**Background**

A specialist maker of therapy equipment sells through dealers to rehabilitation hospitals and clinics. It needs an upper limb rehabilitation training table with four sides, so that one therapist can supervise four patients training hand, wrist and forearm. Some patients sit in wheelchairs.

**Goals**

- Four patients train at once, one to a side.
- Nine exercises: forearm rotation, wrist flexion, wrist deviation, rolling, turning a ball, lateral pinch, finger press, whole-hand grip and horizontal pull.
- The load set for a patient runs from 3 N or less to at least 24 N, in steps of 3 N or less, and does not grow with stroke.
- Each patient's display follows the movement to 1 mm.
- The surface height is powered and covers at least 800 to 1,000 mm. Full travel takes under 40 s.
- The lift raises 60 kg centred up to 300 mm from the middle.
- A dealer's technician reaches the lift drive with hand tools.

**Constraints**

- At most 1,400 x 1,400 mm in plan, 1,800 mm high when raised, and 150 kg. It rolls, and brakes.
- At least 650 mm free under the edge with the surface at 800 mm.
- A patient may lean with 600 N anywhere on the top while the lift is at rest and the 60 kg is off the table. It must not tip.
- On its way down the top stops against a seated patient's thighs at 100 N or less. Only the therapist can run the lift.
- Indoor use, wiped daily with disinfectant; 230 V, 300 W; IEC 60601-1.
- The displays are given: 300 x 200 x 12 mm, 0.9 kg, 24 V, 12 W, four M4 threads on a 75 mm VESA square.
- 150 tables a year. Production cost at most EUR 6,000, for a dealer list price near EUR 14,000.

## Design

## What four patients ask of one table

Three load cases size the structure:

- **Lifting.** Moving half and payload weigh about 1,550 N, with 60 kg of that 300 mm off centre.
- **Leaning.** 600 N at an edge puts 600 × 0.6 = 360 N m into whatever holds the top.
- **Training.** Each cord carries up to about 27 N, thousands of times a week.

## Where the resistance comes from

| Choice | Taken | Rejected | Why it loses |
|---|---|---|---|
| Source | weights | coil springs | Holding 24 N within 2.5 N over a 144 mm draw needs 0.017 N/mm, so about 1,400 mm of pre-stretch |
| | | a motor per exercise | nine drives and controllers, all acting on patients |
| Number | four stacks, shared | nine stacks | 9 × 2.7 kg against 4 × 2.7 kg: 13.5 kg more to lift, and five more encoders |
| Place | tower on the top | under the top | column and subframe fill the middle; further out, 132 mm of plates plus 250 mm of travel leaves 393 mm for knees at 800 mm |

The cost limit settles the number of stacks. Each of the nine exercisers keeps its own lead, tied on. Four leads hook to the stacks and five wait on cleats, so changing an exercise means hooking on another lead.

A stack has eleven steel plates, 82 × 35 × 12 mm, on two 8 mm rods. All eleven weigh about 2.7 kg: 2.7 × 9.81 = 26.5 N. The cord passes over a head pulley of 28 mm radius with a 12 bit encoder on its axis. One count is 2π × 28 / 4,096 = 0.04 mm of cord.

## One column, clear of the knees

Four corner legs would need four synchronised drives. A gas spring balanced for the empty table would leave the therapist 589 N to lift. I take one central column with one screw.

Its aluminium tubes are 164 × 126 and 150 × 112 mm. Sixteen adjustable acetal pads guide them, in two rows 171 mm apart at full height.

- **Needed:** the screw lifts the 1,550 N and overcomes the friction of both rows, and it pushes 0.03 m off centre. At a friction of 0.2 that takes 2,110 N, at 0.3 2,430 N. The pads then carry (589 × 0.3 + 2,430 × 0.03) / 0.171 = 1,460 N a row, and 1,550 + 2 × 0.3 × 1,460 = 2,430 N. With the payload toward a corner, pads on two faces carry it: (589 × 0.424 + 2,710 × 0.03) / 0.171 = 1,940 N a row, and the total is 2,300 to 2,710 N.
- **Given:** 5 N m on a Tr20 × 4 screw at 33% efficiency gives 2π × 5 × 0.33 / 0.004 = 2,590 N, rated at 2,500 N. At 135 rpm it climbs 9 mm/s.
- **Thrust:** a 3202 double-row angular contact bearing.
- **Holding:** the worm gear and a wrap spring brake.

The nut only rests on its push tube. Over an obstacle it climbs three shoulder screws by up to 20 mm, and over that travel the motor does not pull the top down.

## Carrying a lean to the floor

A welded cross of 60 × 40 × 2 mm S355 tube runs under the diagonals, which leaves the middle of each side open. A 600 N lean on a corner acts 705 mm beyond the bosses. With the boss holes counted as open, 600 × 705 / 3,610 mm³ = 117 MPa.

The column stands 82 mm below the hub's crown, on a 12 mm foot plate. Four hollow legs carry castors rated 100 kg, or 981 N, each. With the castors turned the worst way, a corner lean puts (600 × 831 + 1,158 × 16) / 535 = 967 N on the nearest.

The furthest places to push down are the tip of the wrist pad and the end of the disc's grip, both 614 mm out. With the castors turned inward the tipping line is 362 mm out: 600 × 0.252 = 151 N m, against 118 × 9.81 × 0.362 = 419 N m.

## Nine exercisers on a wooden deck

Each is built on its own stainless plate and screwed to the 25 mm MDF top.

- **Roller, disc and ball** turn on ball bearings. Drums of 20 mm radius give 26.5 × 0.020 = 0.53 N m; the ball's 15 mm groove gives 0.40 N m. The roller turns 413°, because its stop is a loose dog that moves along before it blocks. That draws 144 mm of cord, the longest draw.
- **Hand grip and horizontal pull** have a rod frame each, of one design, with a 131 mm stroke.
- **Pinch, finger, deviation and flexion levers** swing in plain bushes, with hardened pins in curved slots as stops.
- **Wrist pad plate,** 8 mm: 600 N at its tip, 131 mm past the front screws, whose holes leave 677 mm³, gives 600 × 131 / 677 = 116 MPa.

No hook may reach a sheave. The tightest is the horizontal pull, with 145 mm of free way for 131 mm of draw.

Each display hangs on a folding arm with 170 and 85 mm links. Screws squeeze nylon washers, so it stays where it is put.

## Making 150 a year

At this number costly tools for die casting or injection moulding do not pay, so most shapes come from sand, plate, bar and extrusions.

| Pieces | Material | Process | What it asks |
|---|---|---|---|
| Hub, legs | aluminium A356 | sand casting, milled seats | 1.5° draft, open undersides, 7 and 6 mm walls |
| Column tubes, tower posts and rails | aluminium 6063-T6 | sawn extrusion | constant section, screw channels |
| Uprights, levers, links, tower plates | aluminium 6061-T6 | laser, drilled | flat outlines |
| Display bands | aluminium 7075-T6 | laser | flat, 3 mm |
| Exerciser bases, sheave and guide brackets | stainless 304 | laser, some bent | countersinks for screws |
| Subframe | steel S355 | sawn, welded | square butts |
| Supply tray, control box, display brackets | steel DC01 | laser, brake | reliefs at bends |
| Weights | steel S235 | sawn bright bar | stock section |
| Ball and disc axles, pivots, display-arm sleeves | steel 42CrMo4 | turned, zinc plated | room for the zinc |
| Roller grips, ball, dome, glide pads | acetal | turned | round shapes |
| Pads, cushion | skinned foam | moulded | draft, round edges |
| Panels | acrylic | laser | flat |
| Top | MDF | routed, lacquered | holes from both faces |

Bought: castors, lift motor, screw and nut, bearings, sheaves, encoders, displays, safety edges, medical power supply, handset and stop station.

## Power and signals across a moving joint

Mains ends in the hub, at an enclosed 24 V medical supply. Only a three-core coiled lead, 24 V and earth, crosses from the column's fixed half to the moving one. Encoder and display cables drop through the tower, cross the subframe in a slot of the top and enter a control box underneath.

A safety edge hangs under each side, 25 mm in from the rim and lower than everything else near it. Each is 1,080 mm long: edges of 800 mm, set 100 mm in, would leave gaps of √2 × 87.5 = 124 mm at the corners, enough for a knee. These leave √2 × 22.5 = 32 mm. The four are wired in series into the down relay. The therapist's handset is key-locked and hold-to-run. One emergency stop is on it and a second on the top.

## Building it and opening it again

1. Bolt the legs to the hub and screw the castors into them.
2. Build the drive into the inner tube, add the outer tube, set the pads, and pass the column up through the hub.
3. Add subframe, top and control box.
4. Build the tower's floor and posts, then rods, weights and panels, then its head.
5. Hang the displays, screw down the exercisers and thread the cords.

For service, four M8 screws from below and the column's plugs and earth leads free the top with its tower, nearly 90 kg. Four more in the column's own plate then open the drive from above. To take the motor out, the whole column has to come out of the hub and apart. Each stack's front pane unscrews.

## Check against the brief

| Target | Verdict |
|---|---|
| Four patients, nine exercises | Met; exercises that share a stack take turns |
| Load 3 to 24 N, steps of 3 N | Met at the cord: about 2.5 to 26.5 N in eleven steps. Full pinch is estimated at 22 N at the fingertips; for 24 N there, its sheave must sit further from the pivot |
| Load does not grow with stroke | Met at the cord; missed at the wrist deviation and flexion levers, where it starts near zero in the middle. At the finger press it varies between an estimated 21 and 25 N. All three levers must wind their lead on a grooved drum about the pivot, its radius still to be worked out, and the flexion arm must stand higher, so that its lead passes beneath; deviation and flexion then train one direction at a time, like the roller |
| Display to 1 mm | Not yet shown for seven exercises: one count is 0.04 mm of cord, but the encoder's own error and the stretch of the braided leads must still be measured. Missed at wrist deviation and flexion, where the cord hardly moves near the middle and does not tell the side; the drums on their pivots cure this too |
| Height 800 to 1,000 mm, under 40 s | Met: 750 to 1,050 mm in 33 s |
| Lift 60 kg, 300 mm off centre | Open. Toward a side it takes 2,430 N at most, 2,500 N rated: too close while the weight and the screw's efficiency are estimates. Toward a corner at a friction of 0.3 it takes the same 2,430 N at the 1,000 mm asked for, where the rows are 171 + 50 = 221 mm apart: (589 × 0.424 + 2,430 × 0.03) / 0.221 = 1,460 N a row. Above that it rises to 2,710 N, over the rating but under the 3,200 N peak; to be tested with the 60 kg toward a side and a corner, and if it falls short the motor needs more torque |
| Drive reached with hand tools | Missed with hand tools alone: top and tower must first be lifted off, by a hoist or helpers, and a new motor means taking the column apart. Can your dealers bring a hoist? |
| Plan and height | Met: 1,228 × 1,200 mm; 1,612 mm at the upper hard stop |
| 150 kg | 118 kg estimated; to be weighed |
| Rolls and brakes | Met: four 75 mm castors, each with a brake |
| 650 mm for knees | Met: 730 mm |
| 600 N lean, no tipping | Met for tipping: 151 N m against 419 N m. The castors are too close to their rating, 967 N of 981 N on a level floor, and must be replaced by stronger ones; the same load on a handle is still to be tested |
| Stops at 100 N | Missed at a raised knee: the edges hang just 5 mm below the subframe and 3.5 mm below the control box, so a knee can meet these first and bear up to 1,550 − 589 = 961 N, the top's own weight, or all 1,550 N with the 60 kg on it. The edges must hang 40 mm lower, on packing, which still leaves 730 − 40 = 690 mm for knees. Then to be tested all round, corners and raised knees included: the edges open at 50 N and leave only 32 mm open at a corner |
| Therapist only | Met by the key lock, once the key is taken out |
| Disinfectant | To be tested, the lacquered MDF above all |
| 230 V, 300 W | To be tested: 245 W peak at 24 V, plus the supply's losses |
| IEC 60601-1 | To be tested |
| Given displays | Met: VESA 75 brackets |
| EUR 6,000 | Not costed; shared stacks, one motor, the MDF top and low tooling serve it |

Weak spots, of which I accept only the last:

- A raised knee may meet the subframe or the control box before a safety edge is pressed. There the nut lifts off, but the top's own weight, with any load on it, still rests on the obstacle.
- The deviation and flexion levers lift their stack either way and the encoder cannot tell which, so the display cannot show the side.
- With one plate the deviation lever returns only to within an estimated 7° of upright.
- Roller, ball and disc, and the deviation and flexion levers once they have drums, need their lead laid on the other way round to train the opposite direction.

The model that follows does not yet have the lower safety edges, the stronger castors, the three lever drums, the higher flexion arm or the pinch sheave further from its pivot. Until the edges hang lower, the stop at 100 N has been tested and the castors are replaced I will not release the table, because it could crush a patient's legs or overload a castor. The drums and the pinch sheave must follow, the open tests be passed, and the question of the hoist be settled, before it does all that you asked for.

design.py (build123d, millimetres) builds the pieces and their assembly, and ends with product, the parts list, where each made piece names the folder of its shop programs. Its other words: bodies: what moves as one, the first standing still; joins: how the copies of a body hold; joints: a tree, each at 0 in the pose drawn; stops: copies that meet at the end of a range; couples: gears, screws, belts and cables; followers: pushed along until they touch; cables: drawn only; order: each copy with the way it comes from, and how far; show: about six seconds of the product at work; carries: the load of its use; yearly: how many are made in a year; spec: the ratings, loads, sizes and flows of such a product; drives: what moves each axis; tools: tool points with their payload. Part 1 of 5:

FILE: design.py
"""Four-sided upper limb rehabilitation training table.

A lifting column on a castor base carries a square top. Nine exercisers ring its edge and work, through cords,
against four weight stacks in the central tower. An encoder on each stack feeds the screen on that side.
"""

import math
from contextlib import contextmanager

from build123d import *


UP, DOWN, PX, NX, PY, NY = (0, 0, 1), (0, 0, -1), (1, 0, 0), (-1, 0, 0), (0, 1, 0), (0, -1, 0)
LOW = (Align.CENTER, Align.CENTER, Align.MIN)
HIGH = (Align.CENTER, Align.CENTER, Align.MAX)
PITCH = {3: 0.5, 4: 0.7, 5: 0.8, 6: 1.0, 8: 1.25, 10: 1.5, 12: 1.75}
CLEAR = {3: 3.4, 4: 4.5, 5: 5.5, 6: 6.6, 8: 9.0, 10: 11.0}
SUNK = 2.24  # head of an ISO 10642 screw, in diameters
BEND_K = 0.38
EDGE_BREAK = 0.3  # chamfer on the cut edges of pieces that are too large to be tumbled
SEAT_GRIP, LEAD_IN = 0.02, 0.5  # bearing seats are N7, with a chamfer at the mouth
SEAT_6900, END_FLOAT = 21.99 / 2, 0.2  # M7 for the smallest bearing, which is not clamped along its axle
GLAND = (12, 1.5)  # M12 x 1.5 cable glands grip the coiled lead and the leads of the controls


def corners(x, y):
    return [(x, y), (-x, y), (-x, -y), (x, -y)]


def polar(r, degrees):
    return r * math.cos(math.radians(degrees)), r * math.sin(math.radians(degrees))


# ---------------------------------------------------------------- base
UNDER = 86  # floor to the underside of the legs
DRAFT = 1.5
HUB_SIDE, HUB_MOUTH, HUB_NECK, HUB_BLEND = 190, 292, 32, 120
HUB_CROWN, HUB_CROWN_R, HUB_EDGE, HUB_GAP = 116, 4000, 12, 1  # the column passes through the crown, with that gap all round
HUB_WALL, HUB_ROOM, HUB_ROOM_END, HUB_BOSS = 7, 102, 210, 96
HUB_RIBS, RIB_T, RIB_FOOT = (100, 80), 8, 62
HUB_NOTCH = (64, 46)  # for the mains inlet
FOOT_PLATE, FOOT_SEAT, FOOT_BOLTS, FOOT_BOSS = (228, 164, 12), 34, corners(100, 68), (28, 44, 10)  # the column stands deep in the hub
LEG_ROOT, LEG_L, LEG_EDGE, LEG_WALL, LEG_STOCK, LEG_SEAM = 293, 267, 10, 6, 3, 0.5
LEG_SHOULDER = HUB_MOUTH + LEG_SEAM - LEG_ROOT
LEG_W, LEG_H = (56, 52), (103, 56)  # at the root and at the tip
TONGUE_L, TONGUE_W, TONGUE_H, LEG_BOLTS, LEG_BORE = 86, 46, 60, (-66, -24), (18, 12)
CASTOR_AT, CASTOR_D, CASTOR_TRAIL, CASTOR_W, CASTOR_TREAD = 242, 75, 16, 58, 17
CASTOR_POSES = (0, 0, 0, 180)
TRAY, TRAY_T, TRAY_SEAT, TRAY_CORNER, TRAY_LIP = 180, 2, 4, 82, 48
TRAY_SCREWS, EARTH_AT, HUB_EARTH, INLET_Z = corners(60, 168), (-140, -60), (-140, -40), 24
SUPPLY, SUPPLY_Y, SUPPLY_SCREWS, SUPPLY_TERMINALS = (130, 43, 86), -122, corners(50, 12), 24  # it stands on edge between the ribs
INLET_CUT, INLET_TABS = (47.5, 27.5), [(14, -6), (14, 6), (-11.5, 0)]  # IEC 60320 C14 inlet with switch and two fuses

# ---------------------------------------------------------------- table and lifting column
TOP, TOP_LOW, TOP_HIGH = 885, 750, 1050  # height of the surface as drawn, and where the limit switches open
RUN_OUT = 5  # from each limit switch to its hard stop
TABLE, TABLE_T, TABLE_R, TABLE_EDGE = 1200, 25, 80, 3
CABLE_HOLE, CABLE_SLOT, LEAD_HOLE = 44, 88, 8  # the slot leads the tower's cables over the subframe
TUBE_W, TUBE_H, TUBE_WALL, TUBE_END = 60, 40, 2, 705  # the subframe is a cross on the diagonals, out to the corners
TUBE_ACCESS, TUBE_PLUG_HEAD, TUBE_PLUG_DEEP, TUBE_PLUG_SKIN, TUBE_PLUG_RIB = 14, 5, 17, 1.6, 1.2
PLATE_T, COLUMN_PLATE, PLATE_EARTH = 8, 190, (85, 0)  # closes the column
BOSS_AT, BOSS_D, BOSS_BEVEL = 110, 18, 1.5  # four M8 go into these from below; without them the top lifts off whole
INSERT_AT, INSERT_D, INSERT_PILOT, INSERT_L = (200, 630), 12, 9, 13
OUTER, OUTER_L, INNER, COLUMN_WALL, COLUMN_R = (164, 126), 518, (150, 112), 5, 4
OUTER_CORNER, INNER_CORNER = 20, 19
OUTER_PORTS, INNER_PORTS, PORT_BOSS, PORT_THREAD = corners(73, 54), corners(66, 24), 7.5, 24  # M8 screw channels
# The glide pads are M20 x 1.5 plugs, set by an 8 mm key until the play is gone and the screw runs freely. Their rows are 171 apart at full
# height. There the lower pads of the two rear faces stand behind capped holes, and take up the wear of those opposite as well
PAD_THREAD, PAD_L, PAD_KEY, PAD_PLAY, PAD_END, PAD_SPREAD, PAD_ACCESS = (20, 1.5), 7, 8, 0.05, 16, (42, 24), 10
PAD_STIFF, PAD_SLIT = 0.25, 1  # each pad is slit and that much over size, so it springs into its thread and turns at 0.1 to 0.5 N m
RIM_T, BLOCK_T, COLUMN_WAY, COLUMN_WAY_D, LEAD_WAY = 4, 20, (38, -30), 25, (12, -38)
SPACER_T, SPACER_BORE, SPACER_WALL, SPACER_MOUTH = 20, 28, 10, 26  # shuts the screw's end in, apart from the cables' way
SCREW_AT, SCREW_D, SCREW_LEAD, SCREW_JOURNAL, SCREW_TIP = (-30, 0), 20, 4, 15, 32  # Tr20x4
THRUST_D, THRUST_W = 35, 15.9  # 3202 double-row angular contact bearing
GEARBOX_D, GEARBOX_H, MOTOR_D, MOTOR_OFF, MOTOR_END, SLEEVE_L = 64, 40, 50, 22, 84, 44
MOTOR_SCREWS, MOTOR_SCREW_SEAT = [polar(26, a) for a in (0, 135, 225)], 10
NUT_D, NUT_FLANGE, NUT_BODY, PUSH_D, PUSH_BORE, PUSH_L = 48, 10, 30, 45, 27, 430
LIFT_OFF = 20  # the nut only rests on the push tube: over an obstacle it climbs its three shoulder screws, and does not pull the top down
PUSH_SCREWS, MAGNET_DOWN = [polar(18, a) for a in (90, 210, 330)], 16
RAIL_T, RAIL_W, RAIL_Y, RAIL_L, RAIL_LIP, REED_SCREWS = 2, 40, -34, 433, 16.5, 7  # limit switch rail
RAIL_STAY = (8, 423)  # a standoff to the tube's wall holds the rail's lower end
REED_OFF = 6  # a reed answers to a pole that passes beside its middle
BUFFER, BUFFER_BORE = (18, 10), 7.5
SPRING_PINS = {"Long spring pin": 40, "Spring pin": 30, "Short spring pin": 22}
STOP_SLEEVE, STOP_SLEEVE_BORE = (16, 10), 5.6  # rubber on the stop pins of roller and disc
FOOT_Z = UNDER + FOOT_SEAT
BLOCK_Z = TOP - TABLE_T - TUBE_H - PLATE_T - SPACER_T - BLOCK_T
LIFT = (TOP_LOW - RUN_OUT - TOP, TOP_HIGH + RUN_OUT - TOP)
INNER_L = BLOCK_Z + LIFT[0] - FOOT_Z - BUFFER[1]
SCREW_L = BLOCK_Z + LIFT[1] - SLEEVE_L - (FOOT_Z + PUSH_L - NUT_BODY)
REED_DOWN = [BLOCK_Z - TOP + top - (FOOT_Z + PUSH_L - MAGNET_DOWN) for top in (TOP_LOW, TOP_HIGH)]
PAD_ACCESS_Z = BLOCK_Z + TOP_HIGH - TOP - INNER_L + PAD_END - FOOT_Z

# ---------------------------------------------------------------- control box, handset, emergency stop and safety edges
BOX_L, BOX_W, BOX_H, BOX_T, BOX_LIP, BOX_X, BOARD_X = 220, 140, 40, 1.5, 18, -315, -10
BOX_SCREWS, BOX_GLANDS, GLAND_Z = corners(85, BOX_W / 2 + 10), {"edges": -36, "stop": 0, "handset": 36}, 20
BOX_WAYS, BOX_WAY_Z, BOX_EARTH = (30, -20), 27, (-52, 22)  # both looms drop into slots with their grommets, under the lid
STOP_AT, STOP_BOX, STOP_HEAD, STOP_SCREWS = (-440, 350), (68, 53), (40, 39), [(-20, 27), (20, -27)]  # on the top, at the therapist's corner
HANDSET_AT, HANDSET, HANDSET_STOP, HANDSET_WAY = (-530, 440), (48, 130, 24), 42, (-455, 275)  # beside it
DOCK, DOCK_SCREWS = (36, 90, 3), [(0, -30), (0, 30)]
# A safety edge hangs over each patient's thighs, lower than all else under the top but the column and its plate, and stops its way down
EDGE_AT, EDGE_L, EDGE_W, EDGE_H, EDGE_SKIN, EDGE_SCREWS = 575, 1080, 25, 45, 2.5, (-510, -300, -100, 100, 300, 510)  # they nearly meet at the corners
CARRIER_H, CARRIER_T, CARRIER_SLOT, EDGE_BARB = 10, 1.5, 18, 0.5
EDGE_CLIP, EDGE_FORK = (-550, -330), -500  # holds their lead up behind the last edge, at whose end its two cores part
CLIP_D, CLIP_WALL, CLIP_LEGS, CLIP_SCREW = 13, 2.3, 1.8, 14
CLIPS, LEAD_CLIP = [(-172, y) for y in BOX_WAYS], (-460, 170)  # grip the tower's and the column's cables, and the controls' leads
BOARD, BOARD_T, BOARD_SCREWS, STANDOFF_L = (170, 124), 1.6, corners(80, 57) + [(16, 44)], 6
PLUGS = {"supply": (75, -42), "motor": (75, -24), "hall": (75, -8), "low limit": (75, 6), "high limit": (75, 17),
         **{f"encoder {k + 1}": (-14 + 18 * k, 36) for k in range(4)}, **{f"screen {k + 1}": (-14 + 20 * k, 52) for k in range(4)},
         "edges": (-68, -13), "stop": (-68, 0), "handset": (-68, 38)}  # on the board

# ---------------------------------------------------------------- tower (heights from the tabletop)
TOWER, TOWER_H, POST, POST_R, DECK_T = 260, 557, 30, 24, 5
FACE, SPAN = TOWER / 2, TOWER - 2 * POST
PORT = SPAN / 2 + 11  # the posts' screw channels, from the tower's middle
HEAD_Z = TOWER_H - POST - DECK_T
PANEL_Y, PANEL_T, GROOVE_W, GROOVE_DEEP = 118, 3, 3.4, 5
WINDOW_W, WINDOW_TOP, SLOT_W, SLOT_TOP, PANE_T, PANE_GAP = 84, 492, 10, 480, 2, 0.4
LEDGE_W, LEDGE_OPEN, LEDGE_T, PANE_SCREWS = 110, 62, 5, [(x, z) for x in (-36, 36) for z in (66, 270, 474)]  # the pane comes off for service
PANEL_WAY = -72, 412
FOOT_RAIL_H, FOOT_RAIL_IN, FOOT_RAIL_HOLES, RAIL_SCREWS, FAIRLEAD_SCREWS = 41, 4, 90, 75, 37.5
TOWER_FIXING, TOWER_EARTH, POST_POCKET = (45, -PORT), (-32, 12), (14, 5)  # the tower is a unit, screwed to the top by its foot rails
PEG, PEG_X, PEG_Z = (10, 22), 104.5, 222  # on the front right post only
LID_T, LID_SCREWS = 5, corners(86, 86)
CAP_NOTCH = (4, 12, 2)  # a nail lifts the corner cap here
STACK_Y, STACK_Z, WEIGHT, WEIGHTS, PINNED, STACK_TRAVEL = -94, 53, (82, 35, 12), 11, 3, 250  # 250 g a plate
ROD_D, ROD_X, SOCKET_D, SOCKET_BORE, SOCKET_MOUTH = 8, 28, 16, 20, (9, 14)  # the upper socket is a funnel
STACK_TOP = STACK_Z + WEIGHTS * WEIGHT[2]
LOWER_SOCKET, UPPER_SOCKET = STACK_Z - BUFFER[1] - DECK_T, HEAD_Z - STACK_TOP - STACK_TRAVEL - BUFFER[1]
ROD_L = HEAD_Z - DECK_T - LOWER_SOCKET - UPPER_SOCKET + 2 * SOCKET_BORE - 1
STEM_D, STEM_RISE, ADJUSTER_H = 8, 18, 22
TARE_D, TARE_HOLES = 13, corners(14, 8)  # the top weight is lighter by the stem and the adjuster that it carries
CORD_D, CORD_Z, SHEAVE_R, DECK_SHEAVE_R, SHEAVE_HUB, DRUM_R, HEAD_PULLEY_R = 1.5, 25, 16, 19, 14, 20, 28  # radii to the cord's middle
HEAD_PULLEY_Y, HEAD_PULLEY_DOWN = STACK_Y + HEAD_PULLEY_R, 22
PULLEY_SLOT = (43, 13, 1.5)  # its ends stand nearer to the pulley's rims than the cord is thick
FOOT_SHEAVE_Y = STACK_Y + 2 * HEAD_PULLEY_R - SHEAVE_R
BRACKET_T, BRACKET_W, BRACKET_FOOT, BRACKET_SCREWS = 3, 32, 25, [(17, -9), (17, 9)]
PULLEY_BLOCK, PULLEY_BLOCK_X, PULLEY_BLOCK_SCREWS = (30, 25), 7, (-9, 9)  # carries the head pulley on two 6900 bearings
PULLEY_LIP, PULLEY_SPACER = 2, 9
ENCODER_D, ENCODER_L, ENCODER_FLANGE, ENCODER_PILOT, ENCODER_SCREWS = 24, 14, 3, 2, corners(11, 11)[::2]
KEEPER_T, KEEPER_LEG, KEEPER_GAP, DECK_KEEPER_GAP = 1.5, 15, 0.6, 1.3  # a soft lead can be pressed past a deck keeper
CLIP_START, HOOK_AT, HOOK_L = 18, 16.5, 20  # along the cord, from the fairlead's sheave
FAIRLEAD, FAIRLEAD_Z, FAIRLEAD_FLOOR, FAIRLEAD_SHEAVES, FAIRLEAD_COVER = (84, 42, 20), 12, 6, (17.5, -23), 10

# ---------------------------------------------------------------- screens and their arms
BAND, BAND_T, BAND_Z, BAND_WINDOW, BAND_SCREWS = (218, 74), 3, 340, (98, 31, -8), corners(104.5, 24)
BAND_PLATE_X, BAND_PLATE_T, BAND_PLATE_SCREWS = 54, 2, corners(63, 24)
ARM_Y, SHOULDER_X, UPPER_LINK, LOWER_LINK, LINK_W, LINK_T, LINK_BORE = -146, -85, 170, 85, 18, 20, (12.5, 8)
SHOULDER_BLOCK, SHOULDER_SCREWS, KNUCKLE, KNUCKLE_TOP, FRICTION_T = 30, 10, (40, 16, 21), 8, 2
ARM_SLEEVE, SLEEVE_DOWN, SLEEVE_UP, HEAD_WASHER_T = 10, 11, 9, 1.6  # each pivot's sleeve takes the arm's moment
SLEEVE_PLAY = 0.06  # as turned; its zinc takes 0.016 of this
SCREEN, SCREEN_Z, SCREEN_BACK, SCREEN_BEZEL, VESA, SCREEN_PLUG = (300, 200, 12), 343, 14, 7, corners(37.5, 37.5), (62, -24)  # VESA 75
SCREEN_CORNER, SCREEN_CORNER_T, SCREEN_TAB, SCREEN_TAB_UP = 14, 2, (28, 4), 34  # the tab is on the left edge, across from the power key
LOWER_LINK_Z = SCREEN_Z + KNUCKLE_TOP + FRICTION_T
UPPER_LINK_Z = LOWER_LINK_Z + LINK_T + FRICTION_T
ARM_POSES = [(-42, 72, -13, 12), (0, 0, 0, 0), (0, 0, 0, 0), (0, 0, 0, 0)]  # shoulder, elbow, swivel, tilt

# ---------------------------------------------------------------- stations (places on the tabletop)
BASE_T, STAND_T, PIN_D, PIN_L, PIN_SLOT, PIN_GRIP = 4, 8, 6, 16, 6.4, 0.02  # base plates, upright plates, stop pins
EYE_POST, TALL_EYE_POST = 15, 25
DECK_PULLEYS = {"A": (277, 220, 105), "B": (313, 382, 145), "C": (194, -336, 20), "D": (-468, -210, 135),
                "E": (-325, -203, -60), "F": (-257, -316, 130), "G": (-236, 176, 225),  # x, y and the way that the keeper points
                "H": (-5, -226, 135)}  # brings the hand grip's lead back from C
DECK_POST = 18
# Each station's lead stays tied on and reeved. While it is not hooked to a stack, it is wound on the cleat beside its station
CLEATS = {"ball": (445, -350), "roller": (378, 300), "disc": (-540, -255), "pinch": (-350, -370), "hand grip": (-72, -238), "horizontal pull": (-310, 230),
          "finger dome": (105, -392), "wrist lever": (376, 392), "flexion arm": (-262, 55)}
CLEAT, CLEAT_CORE = (22, 12), 12
AXLE_D, AXLE_COLLAR, ROTOR_D = 10, 2, 44  # fixed axles for 6900 bearings

BALL_AT, BALL_D, BALL_Z, BALL_STEM, BALL_STEM_TOP, BALL_BEARING, BALL_TURN = (509, -415), 70, 154, 30, 134, 106, 180
BALL_BASE, BALL_PLATE, BALL_POST, BALL_PIN_Z = 130, 112, (14, 91), 129
BALL_FLAT = 31
BALL_DRUM_R, BALL_ANCHOR = 15, 42  # the lead winds in a groove of the stem
BALL_FOOT, BALL_STOP_R, BALL_REST, STOP_PLUG, PLUG_GRIP = (50, 9), 19.5, 45, 10, 0.4  # its stop pin runs in a slot, between rubber plugs
PLUG_LEAD = 2 * math.degrees(math.asin((STOP_PLUG + PIN_D) / 4 / BALL_STOP_R))
BALL_POSTS, BALL_FIXINGS = [polar(42, a) for a in (-26, 94, 214)], [polar(55, a) for a in (34, 154, 274)]

ROLLER_AT, ROLLER_Z, ROLLER_SPAN = (518, 12), 88, 476
ROLLER_SHAFT, ROLLER_ENDS, ROLLER_SEAT, ROLLER_HUB = 15, (16, 24), (28, 7), 19  # on 6902 bearings; its ends lie in knob and drum
ROLLER_STEPS, GRIP_SEAM = [(54, 149), (42, 110), (32, 110), (24, 103)], 0.5  # diameter and length of each grip
UPRIGHT_T, UPRIGHT_W, UPRIGHT_R, UPRIGHT_SCREWS, UPRIGHT_HOLE, ROLLER_WAIST = 12, 122, 32, 51, 25, 94
ROLLER_FIXINGS, ROLLER_KNOB, ROLLER_DRUM, DRUM_GROOVE = corners(40, 170), 54, (52, 39), 26
CROSS_PIN, END_PINS, SHAFT_FLAT = 4, (10, 16), (10, 0.5)  # a spring pin drives each grip, the knob and the drum; a flat starts its drill
# The roller's stop: a pin in the drum takes a loose dog along, until that meets a rubber sleeve on the upright
DRUM_HUB, DOG_T, DOG_R, DOG_W, DOG_L, DOG_PIN_R, UPRIGHT_PIN_R, UPRIGHT_PINS = 11, 10, 15, 8, 36, 19, 32, (200, 340)
DOG_LAG, DOG_REST = (math.degrees(math.asin((DOG_W + d) / 2 / r)) for d, r in ((PIN_D, DOG_PIN_R), (STOP_SLEEVE[0], UPRIGHT_PIN_R)))
DOG_AT, DOG_TURN = UPRIGHT_PINS[1] - DOG_REST, UPRIGHT_PINS[1] - UPRIGHT_PINS[0] - 2 * DOG_REST
ROLLER_TURN = 360 - 2 * DOG_LAG + DOG_TURN

DISC_AT, DISC_Z, DISC_D, DISC_T, DISC_HUB_L, DISC_GRIP = (-474, -330), 80, 120, 4, 34, (28, 100)
DISC_BASE, DISC_BASE_X, DISC_FIXINGS = (176, 112), -40, [(-105, 0), (28, -24), (28, 24)]
DISC_NECK, DISC_STAND_T, DISC_STAND_SCREWS, DISC_SHEAVE = 10, 15, (-7, 8, 23), (8, CORD_Z + SHEAVE_R)
DISC_AXLE, DISC_SEATS, DISC_SCREWS = 12, ((24, 6), (28, 8)), [polar(18, a) for a in (30, 150, 270)]  # 6901 and 6001 bearings
DISC_PIN_R, DISC_PIN_L, DISC_LOBE, DISC_SPACER = 23, 20, (6.5, 9), 10  # a pin in the hub's lobe meets the stand's neck with its rubber sleeve
DISC_STOP = math.degrees(math.asin((DISC_NECK + STOP_SLEEVE[0] / 2) / DISC_PIN_R))

PINCH_AT, PINCH_BASE, PINCH_BASE_AT, PINCH_POST, PINCH_TURN = (-245, -475), (230, 130), (-27, 20), (22, 34), 14
PINCH_FIXINGS = [(-27, -80), (-27, 120), (-80, -10), (26, -10)]
PINCH_PIVOT, PINCH_GAP, PINCH_ROD, PINCH_ROOT, PINCH_PIN = (-22, 26), 50, (15, 124), 8, 16
LEVER_T, PIVOT_D, SPIGOT, POST_SCREWS = 15, 8, (10, 14), [(-6, 0), (6, 0)]
PINCH_HEAD, PINCH_HEAD_SCREWS = (20, 38, 17), (23, 33)
PINCH_Z = BASE_T + PINCH_POST[1] + STAND_T
# The lead turns round a sheave under the lever's wing and ends on the base, so the fingertips feel nearly the whole stack
PINCH_SHEAVE, PINCH_WING, PINCH_ANCHOR = (-62, 3), 8, (-41, 109)
PINCH_SPACER = PINCH_Z + 1 - CORD_Z - SHEAVE_HUB / 2

GRIP_AT, PULL_AT, FRAME_SPAN, FRAME_POST, FRAME_RODS = (-24, -578), (-255, 578), 217, (16, 188), (30, 177)
FRAME_BASE, FRAME_BASE_END, FRAME_FIXINGS = (356, 84), 18, [(-28, 45), (28, 45), (-28, 170), (28, 170)]
FRAME_GRIP, FRAME_GRIP_Z, FRAME_CORD_Z = (25, 102), 53, 106
SLIDER_Z, SLIDER_L, SLIDER_D, SLIDER_BOSS, SLIDER_BUSH, SLIDER_Y = 12, 184, 18, (24, 35), (15, 40), 83
RING_BORE, RING_T, BUSH_GROOVE = 7.5, 3, (10.6, 4.4)  # rubber rings end the slider's travel; a set screw keeps each bush in
SLIDER_STOPS = (FRAME_POST[0] / 2 + RING_T + SLIDER_BOSS[0] / 2, FRAME_SPAN - FRAME_POST[0] / 2 - RING_T - SLIDER_BOSS[0] / 2 - SLIDER_BUSH[1])
STAND_Y, STAND_SCREWS = 273, (-8, 40)
STAND_SHEAVES = [(0, FRAME_CORD_Z + SHEAVE_R + 3), (0, FRAME_CORD_Z - SHEAVE_R), (2 * SHEAVE_R, CORD_Z + SHEAVE_R)]

LEVER_BAR, LEVER_PIN, LEVER_SIDE = (20, 30), 15, 1.3  # hub of the finger and wrist levers
FINGER_AT, FINGER_Z, FINGER_GAP, FINGER_TURN, FINGER_FEET, FINGER_SEATS = (196, -446), 81, 28, 60, (-98, -72), (-104, -40)
FINGER_BASE, FINGER_BASE_Y, FINGER_FIXINGS = (205, 92), -32, [(-34, -90), (34, -90), (0, 54)]
SMALL_PAD, FINGER_PAD_Y, FINGER_SEAT = (118, 82, 24), -80, 9
DOME_R, DOME_AT, DOME_SCREWS, FINGER_TAIL = 39, 37, (-10, 20), -5
EYE_STUD = 30  # the lead pulls as far from the pivot as the fingers press, so one plate lifts the dome
GUIDE_Y, GUIDE_Z, GUIDE_W, GUIDE_D, GUIDE_SCREWS = 19, 17, 64, 14, 14

WRIST_AT, WRIST_Z, WRIST_GAP, WRIST_POSE, WRIST_RANGE = (393, 465), 84, 50, 37, (-86, 54)
WRIST_BASE, WRIST_BASE_X, WRIST_FIXINGS, WRIST_FEET, WRIST_SEATS = (228, 104), 52, [(-45, 0), (130, -36), (130, 36)], (22, 92), (54, 88)
WRIST_STAY = (-77, -18)  # a second axle ties the cheeks together under the pad
LONG_PAD, WRIST_PAD_X, WRIST_SEAT, WRIST_PLATE_T = (176, 80, 25), 133, -8, 8  # the plate bears a patient who pushes on its tip to rise
HANDLE_L, HANDLE_HEAD, HANDLE_FOOT, HANDLE_AT, WRIST_ARM, STRUT, STRUT_WALL, STRUT_AT = 140, 24, 34, 55, (100, 44, 6), (12, 42), 2.5, 24
# With the handle upright, the lead's hole stands right over its guide eye: a turn either way lifts the stack, which brings the lever back
WRIST_GUIDE, CORD_LUG = (0, -18.5), 5.5
POISE_D, POISE_L, POISE_FLAT, POISE_AT, POISE_SCREWS = 34, 35, 14.5, (-8.5, 5.5), (-8, 8)  # counterweight behind the pivot

FLEX_AT, FLEX_BASE, FLEX_BASE_X, FLEX_FIXINGS = (-428, 8), (286, 124), -22, [(-155, 0), (88, -36), (88, 36)]
FLEX_PAD_X, FLEX_POSTS, FLEX_POST, FLEX_FOOT, FLEX_HANDLE, FLEX_ARM, FLEX_TURN, FLEX_PIN = -86, [(-32, -51), (-32, 51)], (18, 130), (34, 8), 70, 104, 70, 22
FLEX_JOURNAL, FLEX_BUSH, FLEX_SCREWS = 12, (14, 6, 20), [polar(12.5, a) for a in (45, 135, 225, 315)]

CUSHION_AT, CUSHION, CUSHION_TROUGH, CUSHION_EDGE = (3, 415), (276, 290, 62), 41, 30


# ================================================================ features
HOLES = []  # the drilled holes of the piece last built, for the shop
DRILLING = [True]


def at(point, z=UP, x=None):
    """A place whose z axis, and x axis if it is given, point those ways."""
    return Location(Plane(origin=tuple(point), x_dir=x or (PY if abs(z[0]) > 0.9 else PX), z_dir=tuple(z)))


def level(points, z):
    return [(x, y, z) for x, y in points]


def outline(points, plane=Plane.XY):
    """A face through (x, y) or (x, y, r): r rounds that corner, and a negative r chamfers it."""
    spots, turns = [Vector(*p[:2]) for p in points], []
    for k, (p, here) in enumerate(zip(points, spots)):
        r = p[2] if len(p) > 2 else 0
        a, b = (spots[k - 1] - here).normalized(), (spots[(k + 1) % len(spots)] - here).normalized()
        half = math.radians(a.get_angle(b)) / 2
        back = r / math.tan(half) if r > 0 else -r
        turns.append((here + a * back, here + (a + b).normalized() * (r / math.sin(half) - r) if r > 0 else None, here + b * back))
    edges = []
    for (start, middle, end), (following, _, _) in zip(turns, turns[1:] + turns[:1]):
        if middle is not None:
            edges.append(Edge.make_three_point_arc(start, middle, end))
        elif (end - start).length > 1e-6:
            edges.append(Edge.make_line(start, end))
        if (following - end).length > 1e-6:
            edges.append(Edge.make_line(end, following))
    face = Face(Wire(edges))
    return plane * (face if face.normal_at().Z > 0 else -face)


def oblong(length, width, r, x=0, y=0):
    return [(x + u, y + v, r) for u, v in corners(length / 2, width / 2)]


def turn(*points):
    """Revolves an outline of (radius, z) about Z."""
    revolve(outline(points, Plane.XZ), Axis.Z)


def rod(d, length, edge=0.5, bore=0):
    turn((bore / 2, 0), (d / 2, 0, -edge), (d / 2, length, -edge), (bore / 2, length))


def drill(points, way, d, depth, **words):
    """Holes that go that way from those points, at full diameter to depth, and end in a 118 degree point unless flat."""
    HOLES.extend({"at": tuple(p), "along": tuple(way), "d": d, "depth": depth, **words} for p in points)
    mouth = [(d / 2, 0)]
    if "tap" in words:
        mouth = [(words["tap"] / 2, 0), (words["tap"] / 2, words["thread"]), (d / 2, words["thread"])]
    if "sink" in words:
        mouth[:1] = [(words["sink"] / 2, 0), (mouth[0][0], words["sink"] / 2 - mouth[0][0])]
    if "bore" in words:
        mouth = [(words["bore"][0] / 2, 0), (words["bore"][0] / 2, words["bore"][1]), (d / 2, words["bore"][1])]
    if "seat" in words:
        mouth[:1] = [(mouth[0][0] + LEAD_IN, 0), (mouth[0][0], LEAD_IN)]
    if DRILLING[0]:
        tool = Solid.revolve(outline([(0, 0), *mouth, (d / 2, depth), (0, depth + 0.3 * d * ("flat" not in words))], Plane.XZ), 360, Axis.Z)
        add([at(p, way) * tool for p in points], mode=Mode.SUBTRACT)


def tap(points, way, m, thread):
    drill(points, way, round(m - PITCH[m] + 0.001, 1), round(thread + 2.5 * PITCH[m], 1), tap=m, thread=thread)


def tap_through(points, way, m, thick):
    tap(points, way, m, thick + 2 * PITCH[m])


def fine_hole(points, way, size, thick, **words):
    m, pitch = size
    drill(points, way, m - pitch, thick + 4 * pitch, tap=m, thread=thick + 2 * pitch, pitch=pitch, **words)


def clear(points, way, m, thick):
    drill(points, way, CLEAR[m], thick + 0.5)


def sink(points, way, m, thick, head=None):
    drill(points, way, CLEAR[m], thick + 0.5, sink=head or round(SUNK * m, 2))


def ream(points, way, d, depth, **words):
    drill(points, way, d, depth, ream=True, **words)


def undrilled(make):
    """The piece before its holes, and the holes."""
    HOLES.clear()
    DRILLING[0] = False
    blank = make()
    DRILLING[0] = True
    return blank, list(HOLES)


def stop_slot(centre, r, start, end, thick):
    """The curved slot in which a stop pin runs from one angle to the other."""
    play = math.degrees((PIN_SLOT - PIN_D) / 2 / r)
    spot = lambda radius, angle: Vector(*centre) + Vector(*polar(radius, angle))
    a, b, w = start + play, end - play, PIN_SLOT / 2
    edges = [Edge.make_three_point_arc(*(spot(r + side * w, k) for k in (a, (a + b) / 2, b))) for side in (-1, 1)]
    edges += [Edge.make_three_point_arc(spot(r - w, k), spot(r, k) + Vector(*polar(w, k + way)), spot(r + w, k)) for k, way in ((a, -90), (b, 90))]
    extrude(Face(Wire(edges)), thick, dir=UP, mode=Mode.SUBTRACT)


def deduction(t):
    """By how much a square bend of radius t shortens the flat, against its two outside lengths."""
    return 4 * t - math.pi / 2 * (1 + BEND_K) * t


def folded(flat, t, bends):
    """The flat, bent square at radius t along each (from, to, angle); the face at the origin stays down."""
    allowance, strips = math.pi / 2 * (1 + BEND_K) * t, []
    for a, b, angle in bends:
        a, b = Vector(*a), Vector(*b)
        n = (b - a).normalized().cross(Vector(UP)) * (allowance / 2)
        strips.append((a, b, n, angle, Face(Wire.make_polygon([a - n, b - n, b + n, a + n]))))
    faces, solids = flat.cut(*[s[-1] for s in strips]).faces(), []

    def lay(spot, place, left):
        face = min(faces, key=lambda f: f.distance_to(spot))
        solids.append(place * Solid.extrude(face, Vector(0, 0, t)))
        for strip in left:
            a, b, n, angle, _ = strip
            for out in (n, -n):
                if face.distance_to((a + b) / 2 - out) < 1e-4:
                    rise = Vector(0, 0, t)
                    axis = Axis(a - out + rise * (2 if angle > 0 else -1), out.cross(Vector(UP)) * angle)
                    solids.append(place * Solid.revolve(Face(Wire.make_polygon([a - out, b - out, b - out + rise, a - out + rise])), 90, axis))
                    swing = Pos(axis.position) * Location((0, 0, 0), axis.direction, 90) * Pos(-axis.position)
                    lay((a + b) / 2 + out, place * swing * Pos(-2 * out), [s for s in left if s is not strip])

    lay(Vector(), Location(), strips)
    return solids[0].fuse(*solids[1:], tol=1e-5).clean()


def round_holes(points, d):
    with Locations(*points):
        Circle(d / 2, mode=Mode.SUBTRACT)


def base_plate(points, fixings):
    """A station's plate, with countersunk holes for its wood screws."""
    extrude(outline(points), BASE_T)
    sink(level(fixings, BASE_T), DOWN, 4, BASE_T, head=8)


# ================================================================ base
LEAN = math.tan(math.radians(DRAFT))
DIAGONALS = (45, 135, 225, 315)


def hub_plan(inset, z):
    side, neck, mouth, blend = HUB_SIDE - inset, HUB_NECK - inset, HUB_MOUTH - z * LEAN, HUB_BLEND + inset
    root = side * math.sqrt(2) - neck
    arm = [(root, -neck, blend), (mouth, -neck, 0), (mouth, neck, 0), (root, neck, blend)]
    return outline([(*tuple(Vector(u, v).rotate(Axis.Z, a))[:2], r) for a in DIAGONALS for u, v, r in arm], Plane.XY.offset(z))


def drafted(points, z, height, mode=Mode.ADD):
    """A block on that outline, which narrows away from z."""
    extrude(outline(points, Plane.XY.offset(z)), abs(height), dir=UP if height > 0 else DOWN, taper=DRAFT, mode=mode)


def hub_skin():
    with BuildPart() as skin:
        loft([hub_plan(0, 0), hub_plan((HUB_CROWN + 9) * LEAN, HUB_CROWN + 9)], ruled=True)
        rim = HUB_MOUTH + 20
        fall = lambda x: (x, 0, HUB_CROWN - HUB_CROWN_R + math.sqrt(HUB_CROWN_R**2 - x * x))
        crown = Wire([Edge.make_three_point_arc(fall(-rim), fall(0), fall(rim)), *Wire.make_polygon([fall(rim), (rim, 0, -5), (-rim, 0, -5), fall(-rim)], close=False).edges()])
        add(Solid.revolve(Face(crown), 20, Axis((0, 0, HUB_CROWN - HUB_CROWN_R), PX)).rotate(Axis((0, 0, HUB_CROWN - HUB_CROWN_R), PX), -10), mode=Mode.INTERSECT)
        top = max(skin.faces(), key=lambda f: f.center().Z)
        fillet([e for e in top.edges() if math.hypot(e.center().X, e.center().Y) < HUB_MOUTH - 4.5], HUB_EDGE)
    return skin.part


def hub_room(stock=0):
    """What is hollow under the hub, between its ribs, bosses and the seats of the legs"""
    with BuildPart() as room:
        loft([hub_plan(HUB_WALL, 0), hub_plan(HUB_WALL + HUB_ROOM * LEAN, HUB_ROOM)], ruled=True)
        drafted([polar(HUB_ROOM_END * math.sqrt(2), a) for a in (0, 90, 180, 270)], 0, HUB_ROOM, Mode.INTERSECT)
        fillet(room.faces().sort_by(Axis.Z)[-1].edges(), 5)
        for side in (-1, 1):
            drafted(oblong(RIB_T + 2, 2 * HUB_SIDE, 0, x=side * HUB_RIBS[0]), HUB_ROOM, RIB_FOOT - HUB_ROOM, Mode.SUBTRACT)
            drafted(oblong(2 * HUB_SIDE, RIB_T + 2, 0, y=side * HUB_RIBS[1]), HUB_ROOM, RIB_FOOT - HUB_ROOM, Mode.SUBTRACT)
        for x, y in TRAY_SCREWS:
            drafted(oblong(24, 44, 11, x, y + math.copysign(11, y)), HUB_ROOM, TRAY_SEAT - stock - HUB_ROOM, Mode.SUBTRACT)
        for x, y in FOOT_BOLTS:
            drafted(oblong(*FOOT_BOSS, x, y), HUB_ROOM, FOOT_SEAT - stock - HUB_ROOM, Mode.SUBTRACT)
        with Locations((*HUB_EARTH, HUB_BOSS - stock)):
            Cone(9 - stock / 2, 9 + (HUB_ROOM - HUB_BOSS) / 2, HUB_ROOM - HUB_BOSS + stock, align=LOW, mode=Mode.SUBTRACT)
        for a in DIAGONALS:
            slot = [tuple(Vector(u, v).rotate(Axis.Z, a))[:2] for u, v, _ in oblong(TONGUE_L + 30, TONGUE_W + 4, 0, x=LEG_ROOT - TONGUE_L / 2)]
            drafted(slot, 0, TONGUE_H - stock)
        drafted(oblong(30, HUB_NOTCH[0], 0, x=-HUB_SIDE), 0, HUB_NOTCH[1])
    return room.part


def hub_window():
    return outline(oblong(*[v + 2 * HUB_GAP for v in OUTER], COLUMN_R + HUB_GAP))


def make_hub():
    with BuildPart() as hub:
        add(hub_skin())
        add(hub_room(), mode=Mode.SUBTRACT)
        tap(level([polar(LEG_ROOT + x, a) for a in DIAGONALS for x in LEG_BOLTS], TONGUE_H), UP, 10, 25)
        tap(level(TRAY_SCREWS, TRAY_SEAT), UP, 6, 14)
        tap([(*HUB_EARTH, HUB_BOSS)], UP, 4, 8)
        tap(level(FOOT_BOLTS, FOOT_SEAT), UP, 10, 20)
        extrude(hub_window(), HUB_CROWN + 1, mode=Mode.SUBTRACT)
    return hub.part


def leg_body(wall, start, end, edge):
    """The leg between two stations, less that wall: it tapers in plan and falls toward its tip."""
    half = lambda x: (LEG_W[0] + (LEG_W[1] - LEG_W[0]) * x / LEG_L) / 2 - wall
    high = lambda x: LEG_H[0] + (LEG_H[1] - LEG_H[0]) * x / LEG_L - wall
    with BuildPart() as body:
        drafted([(start, -half(start)), (end, -half(end)), (end, half(end)), (start, half(start))], 0, LEG_H[0] + 5)
        extrude(outline([(start, 0), (end, 0), (end, high(end)), (start, high(start))], Plane.XZ), LEG_W[0], both=True, mode=Mode.INTERSECT)
        fillet([e for e in body.edges() if e.center().Z > 1 and (wall or e.center().X > start + 5)], edge)
    return body.part


def leg_skin(stock=0):
    with BuildPart() as skin:
        add(leg_body(0, -2 * LEG_STOCK, LEG_L, LEG_EDGE))
        if not stock:
            split(bisect_by=Plane.YZ.offset(LEG_SHOULDER))  # the shoulder is faced, for a close seam
        drafted([(-TONGUE_L, -TONGUE_W / 2, 8), (8, -TONGUE_W / 2), (8, TONGUE_W / 2), (-TONGUE_L, TONGUE_W / 2, 8)], 0, TONGUE_H + stock)
        if stock:
            fillet([e for e in skin.edges() if -2 * stock - 1 < e.center().X < 0 and 1 < e.center().Z < TONGUE_H + 2 * stock and abs(e.center().Y) < TONGUE_W / 2], 2.5)
    return skin.part


def leg_room():
    return leg_body(LEG_WALL, 16, CASTOR_AT - 20, 5)


def make_leg():
    with BuildPart() as leg:
        add(leg_skin())
        add(leg_room(), mode=Mode.SUBTRACT)
        drill([(x, 0, 0) for x in LEG_BOLTS], UP, CLEAR[10], TONGUE_H + 3, bore=LEG_BORE)
        tap([(CASTOR_AT, 0, 0)], UP, 12, 28)
    return leg.part


def make_castor_stem():
    with BuildPart() as stem:
        turn((0, 25), (6, 25, -0.8), (6, 0), (11, 0), (11, -4), (6, -4), (6, -22), (8, -22), (8, -26), (0, -26))
    return stem.part


CASTOR_AXLE = (0, CASTOR_TRAIL, CASTOR_D / 2 - UNDER)


def make_castor_fork():
    with BuildPart() as fork:
        middle = CASTOR_W - 2 * CASTOR_TREAD - 1
        with Locations(at(CASTOR_AXLE, PX)):
            Cylinder(CASTOR_D / 2 - 4, middle)
            Cylinder(5.05, middle, mode=Mode.SUBTRACT)
        with Locations((0, 0, -4.1)):
            Cylinder(middle / 2, 36, align=HIGH)
        extrude(outline([(-8, -34), (-38, -36, 2), (-38, -42, 2), (-8, -48)], Plane.YZ), middle / 2 - 1, both=True)  # brake pedal
        with Locations((0, 0, -21.9)):
            Cylinder(8.1, 4.2, align=HIGH, mode=Mode.SUBTRACT)
        Cylinder(6.05, 22, align=HIGH, mode=Mode.SUBTRACT)
    return fork.part


def make_castor_wheel():
    with BuildPart() as wheel:
        half = [(5, CASTOR_W / 2 - CASTOR_TREAD), (29, CASTOR_W / 2 - CASTOR_TREAD), (29, CASTOR_W / 2, 2), (0, CASTOR_W / 2)]
        turn(*half, *[(p[0], -p[1], *p[2:]) for p in half[::-1]])
    return wheel.part


def make_castor_tyre():
    with BuildPart() as tyre:
        turn((29, 0), (CASTOR_D / 2, 0, 3), (CASTOR_D / 2, CASTOR_TREAD, 4), (29, CASTOR_TREAD))
    return tyre.part


def supply_tray_flat():
    """Closes the hub from below and carries the mains parts"""
    less, wide, edge = deduction(TRAY_T), HUB_NOTCH[0] / 2 + 14, TRAY - 4
    end, cut = -TRAY - TRAY_LIP + less, TRAY - TRAY_CORNER + 18
    with BuildSketch() as flat:
        add(outline([(edge, -cut + 8, 5), (edge, cut - 8, 5), (cut - 8, TRAY, 5), (-cut + 8, TRAY, 5), (-edge + 2, cut - 8, 5), (-edge + 2, wide), (end, wide, 4),
                     (end, -wide, 4), (-edge + 2, -wide), (-edge + 2, -cut + 8, 5), (-cut + 8, -TRAY, 5), (cut - 8, -TRAY, 5)]))
        round_holes(TRAY_SCREWS, CLEAR[6])
        round_holes([(x, SUPPLY_Y + y) for x, y in SUPPLY_SCREWS] + [EARTH_AT], CLEAR[4])
        with Locations((-TRAY - INLET_Z + less, 0)):
            Rectangle(INLET_CUT[1], INLET_CUT[0], mode=Mode.SUBTRACT)
        with Locations((0, -55), (0, 115)), GridLocations(14, 0, 11, 1):
            SlotOverall(50, 4, rotation=90, mode=Mode.SUBTRACT)  # vents
    return flat.face(), TRAY_T, [((-TRAY + less / 2, -wide), (-TRAY + less / 2, wide), 90)]


def make_supply_tray():
    with BuildPart() as tray:
        add(folded(*supply_tray_flat()))
    return tray.part


def make_power_supply():
    length, width, height = SUPPLY
    with BuildPart() as supply:
        Box(length, width, height, align=LOW)
        for end in (-1, 1):  # mains at one end, 24 V at the other
            with Locations((end * length / 2, 0, SUPPLY_TERMINALS - 2)):
                Box(24, width - 4, 20, align=LOW, mode=Mode.SUBTRACT)
            with Locations((end * (length / 2 - 6), 0, SUPPLY_TERMINALS - 2)), GridLocations(0, 9.5, 1, 4):
                Box(12, 1.5, 8, align=LOW)  # barriers between the terminals
        with Locations(*SUPPLY_SCREWS):
            Cylinder(2, 5, align=LOW, mode=Mode.SUBTRACT)
    return supply.part


def make_mains_inlet():
    with BuildPart() as inlet:
        extrude(outline(oblong(51.5, 31, 2)), 3)
        extrude(outline(oblong(INLET_CUT[0] - 0.4, INLET_CUT[1] - 0.4, 2.3)), -24)
        extrude(outline([(-22, -12.3), (-10, -12.3), (-5, -7.3), (-5, 7.3), (-10, 12.3), (-22, 12.3)], Plane.XY.offset(3)), -16.5, mode=Mode.SUBTRACT)
        with Locations((-15.5, -7, -13.5), (-15.5, 7, -13.5), (-11.5, 0, -13.5)):
            Box(4, 2, 15, align=LOW)
        with Locations((14, 0, 3)):
            Box(12.6, 17.6, 3, align=LOW)  # rocker
        with Locations((1.5, 0, 3)):
            Box(9, 24, 0.8, align=LOW)  # drawer with a fuse for each lead
        with Locations(*level(INLET_TABS, -24)):
            Box(4.8, 0.8, 8, align=HIGH)
        for side in (-1, 1):  # snaps
            edge = INLET_CUT[1] / 2
            extrude(outline([(side * (edge - 0.5), -TRAY_T - 0.1), (side * (edge + 0.6), -TRAY_T - 0.1), (side * (edge - 0.5), -TRAY_T - 7)], Plane.YZ), 4, both=True)
    return inlet.part


# ================================================================ lifting column
def octagon(size, corner, r=2):
    x, y = size[0] / 2, size[1] / 2
    return [(x, y - corner, r), (x - corner, y, r), (corner - x, y, r), (-x, y - corner, r), (-x, corner - y, r), (corner - x, -y, r), (x - corner, -y, r), (x, corner - y, r)]


def pad_spots(size):
    """Where the glide pads sit on a tube of that size, and the way out of it there."""
    return [((k * PAD_SPREAD[0], s * size[1] / 2), (0, s, 0)) for s in (-1, 1) for k in (-1, 1)] + [((s * size[0] / 2, k * PAD_SPREAD[1]), (s, 0, 0)) for s in (-1, 1) for k in (-1, 1)]


OUTER_BORE = tuple(v - 2 * COLUMN_WALL for v in OUTER)
INNER_BORE = tuple(v - 2 * COLUMN_WALL for v in INNER)
PAD_HOLES = [(spot, way) for spot, way in pad_spots(OUTER) if way in (PY, NX)]
PUSH_AT = [(SCREW_AT[0] + x, SCREW_AT[1] + y) for x, y in PUSH_SCREWS]
MOTOR_AT = [(SCREW_AT[0] + x, SCREW_AT[1] + y) for x, y in MOTOR_SCREWS]
BOSSES = [polar(BOSS_AT, a) for a in DIAGONALS]
RAIL_AT = [(SCREW_AT[0] + x, RAIL_Y - 11.5) for x in (-12, 12)]


def make_foot_plate():
    length, width, thick = FOOT_PLATE
    with BuildPart() as plate:
        extrude(outline(oblong(length, width, 12)), thick)
        clear(level(FOOT_BOLTS, 0), UP, 10, thick)
        sink(level(OUTER_PORTS, 0), UP, 8, thick)  # countersunk screws centre both tubes
        sink(level(PUSH_AT, 0), UP, 5, thick)
        fine_hole([(*COLUMN_WAY, 0)], UP, GLAND, thick)
    return plate.part


def make_outer_tube():
    with BuildPart() as tube:
        with BuildSketch():
            RectangleRounded(*OUTER, COLUMN_R)
            add(outline(octagon(OUTER_BORE, OUTER_CORNER)), mode=Mode.SUBTRACT)
            round_holes(OUTER_PORTS, 6.8)
        extrude(amount=OUTER_L)
        tap(level(OUTER_PORTS, 0), UP, 8, PORT_THREAD)
        tap(level(OUTER_PORTS, OUTER_L), DOWN, 8, 16)
        for spot, way in pad_spots(OUTER):
            fine_hole([(*spot, OUTER_L - PAD_END)], tuple(-Vector(way)), PAD_THREAD, COLUMN_WALL, sink=PAD_THREAD[0] + 2 * EDGE_BREAK)
        for spot, way in PAD_HOLES:
            ream([(*spot, PAD_ACCESS_Z)], tuple(-Vector(way)), PAD_ACCESS, COLUMN_WALL + 1)  # the key's way to the lower pads
    return tube.part


def make_hole_cap():
    r = PAD_ACCESS / 2 + 0.12  # its thin skirt springs in the hole
    with BuildPart() as cap:
        turn((0, 0), (r - 1, 0), (r - 1, -4), (r, -4, -0.4), (r, 0), (r + 1.5, 0), (r + 1.5, 1, 0.8), (0, 1))
    return cap.part


def make_inner_tube():
    with BuildPart() as tube:
        with BuildSketch():
            add(outline(octagon(INNER, INNER_CORNER, 4)))
            add(outline(octagon(INNER_BORE, INNER_CORNER - 2)), mode=Mode.SUBTRACT)
            with Locations(*INNER_PORTS):
                Circle(PORT_BOSS)
            round_holes(INNER_PORTS, 6.8)
        extrude(amount=INNER_L)
        tap(level(INNER_PORTS, INNER_L), DOWN, 8, PORT_THREAD)
        for spot, way in pad_spots(INNER):
            fine_hole([(*spot, PAD_END)], tuple(-Vector(way)), PAD_THREAD, 2 * PORT_BOSS if way[0] else COLUMN_WALL)
        sink([(SCREW_AT[0] + RAIL_STAY[0], -INNER[1] / 2, INNER_L - RAIL_STAY[1])], PY, 4, COLUMN_WALL)
    return tube.part


def glide_pad_blank():
    with BuildPart() as pad:
        rod(PAD_THREAD[0], PAD_L, 0.8, PAD_KEY)
    return pad.part


def make_glide_pad():
    with BuildPart() as pad:
        add(glide_pad_blank())
        with BuildSketch():
            RegularPolygon(PAD_KEY / 2 + 0.05, 6, major_radius=False)
            Rectangle(PAD_THREAD[0], PAD_SLIT, align=(Align.MIN, Align.CENTER))
        extrude(amount=PAD_L, mode=Mode.SUBTRACT)
    return pad.part

def make_wiper_rim():
    with BuildPart() as rim:
        with BuildSketch():
            RectangleRounded(*OUTER, COLUMN_R)
            add(outline(octagon([v + 1 for v in INNER], INNER_CORNER + 0.3, 4)), mode=Mode.SUBTRACT)
        extrude(amount=RIM_T)
        clear(level(OUTER_PORTS, RIM_T), DOWN, 8, RIM_T)
    return rim.part


def make_head_block():
    with BuildPart() as block:
        extrude(outline(octagon(INNER, INNER_CORNER, 4)), BLOCK_T)
        drill([(*SCREW_AT, 0)], UP, 29, BLOCK_T + 1, bore=(THRUST_D - SEAT_GRIP, THRUST_W), seat=True)
        drill([(*COLUMN_WAY, 0)], UP, COLUMN_WAY_D, BLOCK_T + 1)
        clear(level(INNER_PORTS, 0), UP, 8, BLOCK_T)
        tap(level(RAIL_AT, 0), UP, 4, 10)
        fine_hole([(*LEAD_WAY, 0)], UP, GLAND, BLOCK_T)
        drill(level(MOTOR_AT, BLOCK_T), DOWN, CLEAR[5], BLOCK_T + 1, bore=(10, BLOCK_T - MOTOR_SCREW_SEAT))
    return block.part


def make_head_spacer():
    (x, y), (port_x, port_y), mouth = [v / 2 for v in INNER], INNER_PORTS[0], SPACER_MOUTH / 2
    ear, near = port_y - mouth, LEAD_WAY[0] - SPACER_WALL
    with BuildPart() as spacer:
        extrude(outline(octagon(INNER, INNER_CORNER, 4)), SPACER_T)
        extrude(outline([(near, SPACER_WALL - y, 8), (port_x - ear, SPACER_WALL - y, 12), (port_x - ear, -mouth, ear), (x + 1, -mouth), (x + 1, mouth), (near, mouth, 30)]), SPACER_T, mode=Mode.SUBTRACT)
        drill([(*SCREW_AT, 0)], UP, SPACER_BORE, SPACER_T + 1)
        clear(level(INNER_PORTS, 0), UP, 8, SPACER_T)
    return spacer.part


def make_column_plate():
    with BuildPart() as plate:
        extrude(outline(oblong(COLUMN_PLATE, COLUMN_PLATE, 15)), PLATE_T)
        sink(level(INNER_PORTS, PLATE_T), DOWN, 8, PLATE_T)
        clear(level(BOSSES, PLATE_T), DOWN, 8, PLATE_T)
        tap_through([(*PLATE_EARTH, PLATE_T)], DOWN, 4, PLATE_T)
    return plate.part


def make_push_tube():
    with BuildPart() as tube:
        rod(PUSH_D, PUSH_L, 0, PUSH_BORE)
        tap(level(PUSH_SCREWS, 0), UP, 5, 14)
        tap(level(PUSH_SCREWS, PUSH_L), DOWN, 5, 14)
        drill([(0, -PUSH_D / 2, PUSH_L - MAGNET_DOWN)], PY, 6.1, 3)  # magnet
    return tube.part


def make_lift_motor():
    with BuildPart() as motor:
        Cylinder(GEARBOX_D / 2, GEARBOX_H, align=HIGH)
        with Locations(at((-20, MOTOR_OFF, -MOTOR_D / 2 - 1), PX)):
            Cylinder(12, 50, align=LOW)  # worm housing
            with Locations((0, 0, 44)):
                Cylinder(MOTOR_D / 2, MOTOR_END - 24, align=LOW)
        Cylinder(11.05, GEARBOX_H, align=HIGH, mode=Mode.SUBTRACT)
        with Locations((0, 0, -GEARBOX_H / 2)):
            Cylinder(13.1, 12.2, mode=Mode.SUBTRACT)  # worm wheel
        with Locations(*MOTOR_SCREWS):
            Cylinder(2.5, 12, align=HIGH, mode=Mode.SUBTRACT)
        Cylinder(13, 1, align=HIGH, mode=Mode.SUBTRACT)
    return motor.part


def make_lift_motor_output():
    with BuildPart() as output:
        Cylinder(10.5, SLEEVE_L, align=HIGH)
        with Locations((0, 0, -GEARBOX_H / 2)):
            Cylinder(11, GEARBOX_H - 4)
            Cylinder(13, 12)
        Cylinder(SCREW_JOURNAL / 2 + 0.01, SLEEVE_L, align=HIGH, mode=Mode.SUBTRACT)
        with Locations((5, 0, 0)):
            Box(9.6, 5, SLEEVE_L, align=HIGH, mode=Mode.SUBTRACT)  # DIN 6885 keyway
    return output.part


def make_lead_screw():
    end = -SLEEVE_L - SCREW_L
    with BuildPart() as screw:
        turn((0, SCREW_TIP), (6, SCREW_TIP, -1), (6, THRUST_W - 0.5), (SCREW_JOURNAL / 2, THRUST_W - 0.5, -0.5), (SCREW_JOURNAL / 2, -SLEEVE_L),
             (SCREW_D / 2, -SLEEVE_L), (SCREW_D / 2, end, -1), (4, end), (4, end + 18), (0, end + 18))
        with Locations((7, 0, -GEARBOX_H / 2)):
            Box(5, 5, 25, mode=Mode.SUBTRACT)
    return screw.part


def make_key():
    with BuildPart() as key:
        Box(5, 5, 25)
    return key.part


def make_lead_nut():
    with BuildPart() as nut:
        bore = SCREW_D / 2 + 0.05
        turn((bore, NUT_FLANGE), (NUT_D / 2, NUT_FLANGE), (NUT_D / 2, 0), (PUSH_BORE / 2 - 0.3, 0), (PUSH_BORE / 2 - 0.3, -NUT_BODY, -0.5), (bore, -NUT_BODY))
        clear(level(PUSH_SCREWS, NUT_FLANGE), DOWN, 6, NUT_FLANGE)
    return nut.part


def make_shoulder_screw():
    length = NUT_FLANGE + LIFT_OFF
    with BuildPart() as screw:
        turn((0, -9.5), (2.5, -9.5, -0.5), (2.5, -2.4), (1.93, -2.4), (1.93, 0), (3, 0, -0.2), (3, length), (5, length), (5, length + 4.5, -0.4), (0, length + 4.5))
        with BuildSketch(Plane.XY.offset(length + 4.5)):
            RegularPolygon(1.5, 6, major_radius=False)
        extrude(amount=-2.4, mode=Mode.SUBTRACT)
    return screw.part


def switch_rail_flat():
    less = deduction(RAIL_T)
    with BuildSketch() as flat:
        add(outline([(-RAIL_W / 2, -6, 3), (RAIL_W / 2, -6, 3), (RAIL_W / 2, RAIL_LIP - 6 + RAIL_L - less, 3), (-RAIL_W / 2, RAIL_LIP - 6 + RAIL_L - less, 3)]))
        round_holes([(x - SCREW_AT[0], y - RAIL_Y + RAIL_LIP - 6) for x, y in RAIL_AT], CLEAR[4])
    return flat.face(), RAIL_T, [((-RAIL_W / 2, RAIL_LIP - 6 - less / 2), (RAIL_W / 2, RAIL_LIP - 6 - less / 2), 90)]


def make_switch_rail():
    with BuildPart() as rail:
        add(folded(*switch_rail_flat()))
        tap_through([(x + REED_OFF, RAIL_LIP - 6, z) for x in (-REED_SCREWS, REED_SCREWS) for z in REED_DOWN], NY, 3, RAIL_T)
        clear([(-RAIL_STAY[0], RAIL_LIP - 6, RAIL_STAY[1])], NY, 4, RAIL_T)
    return rail.part


def make_limit_switch():
    with BuildPart() as switch:
        Box(23, 14, 6, align=LOW)
        drill([(x, 0, 6) for x in (-REED_SCREWS, REED_SCREWS)], DOWN, 3.2, 7, bore=(6, 2))
    return switch.part


# ================================================================ subframe, tabletop and control box
INSERTS = [polar(r, a) for r in INSERT_AT for a in DIAGONALS]


def around(points):
    """Those points of the front side, on all four sides."""
    return [p for x, y in points for p in ((x, y), (-y, x), (-x, -y), (y, -x))]


def frame_tube(start, arms):
    with BuildPart() as tube:
        with BuildSketch(Plane.YZ.offset(start)):
            RectangleRounded(TUBE_W, TUBE_H, 2 * TUBE_WALL)
            RectangleRounded(TUBE_W - 2 * TUBE_WALL, TUBE_H - 2 * TUBE_WALL, TUBE_WALL, mode=Mode.SUBTRACT)
        extrude(amount=TUBE_END - start)
        inserts = [arm * x for arm in arms for x in INSERT_AT]
        drill([(arm * BOSS_AT, 0, TUBE_H / 2) for arm in arms], DOWN, BOSS_D + 0.1, TUBE_H + 1)
        drill([(x, 0, TUBE_H / 2) for x in inserts], DOWN, 8, TUBE_WALL + 1)
        drill([(x, 0, -TUBE_H / 2) for x in inserts], UP, TUBE_ACCESS, TUBE_WALL + 1, sink=TUBE_ACCESS + 2 * LEAD_IN)  # the screws pass, and bear on the upper wall
    return tube.part


def make_long_tube():
    return frame_tube(-TUBE_END, (-1, 1))


def make_cross_tube():
    """Butts on the long tube, flange in line with flange, and is welded all round; the round corners take the beads flush."""
    return frame_tube(TUBE_W / 2, (1,))


def make_frame_boss():
    """Welded to both walls of its tube, flush in the bevels."""
    with BuildPart() as boss:
        rod(BOSS_D, TUBE_H, BOSS_BEVEL)
        tap([(0, 0, 0)], UP, 8, 24)
    return boss.part
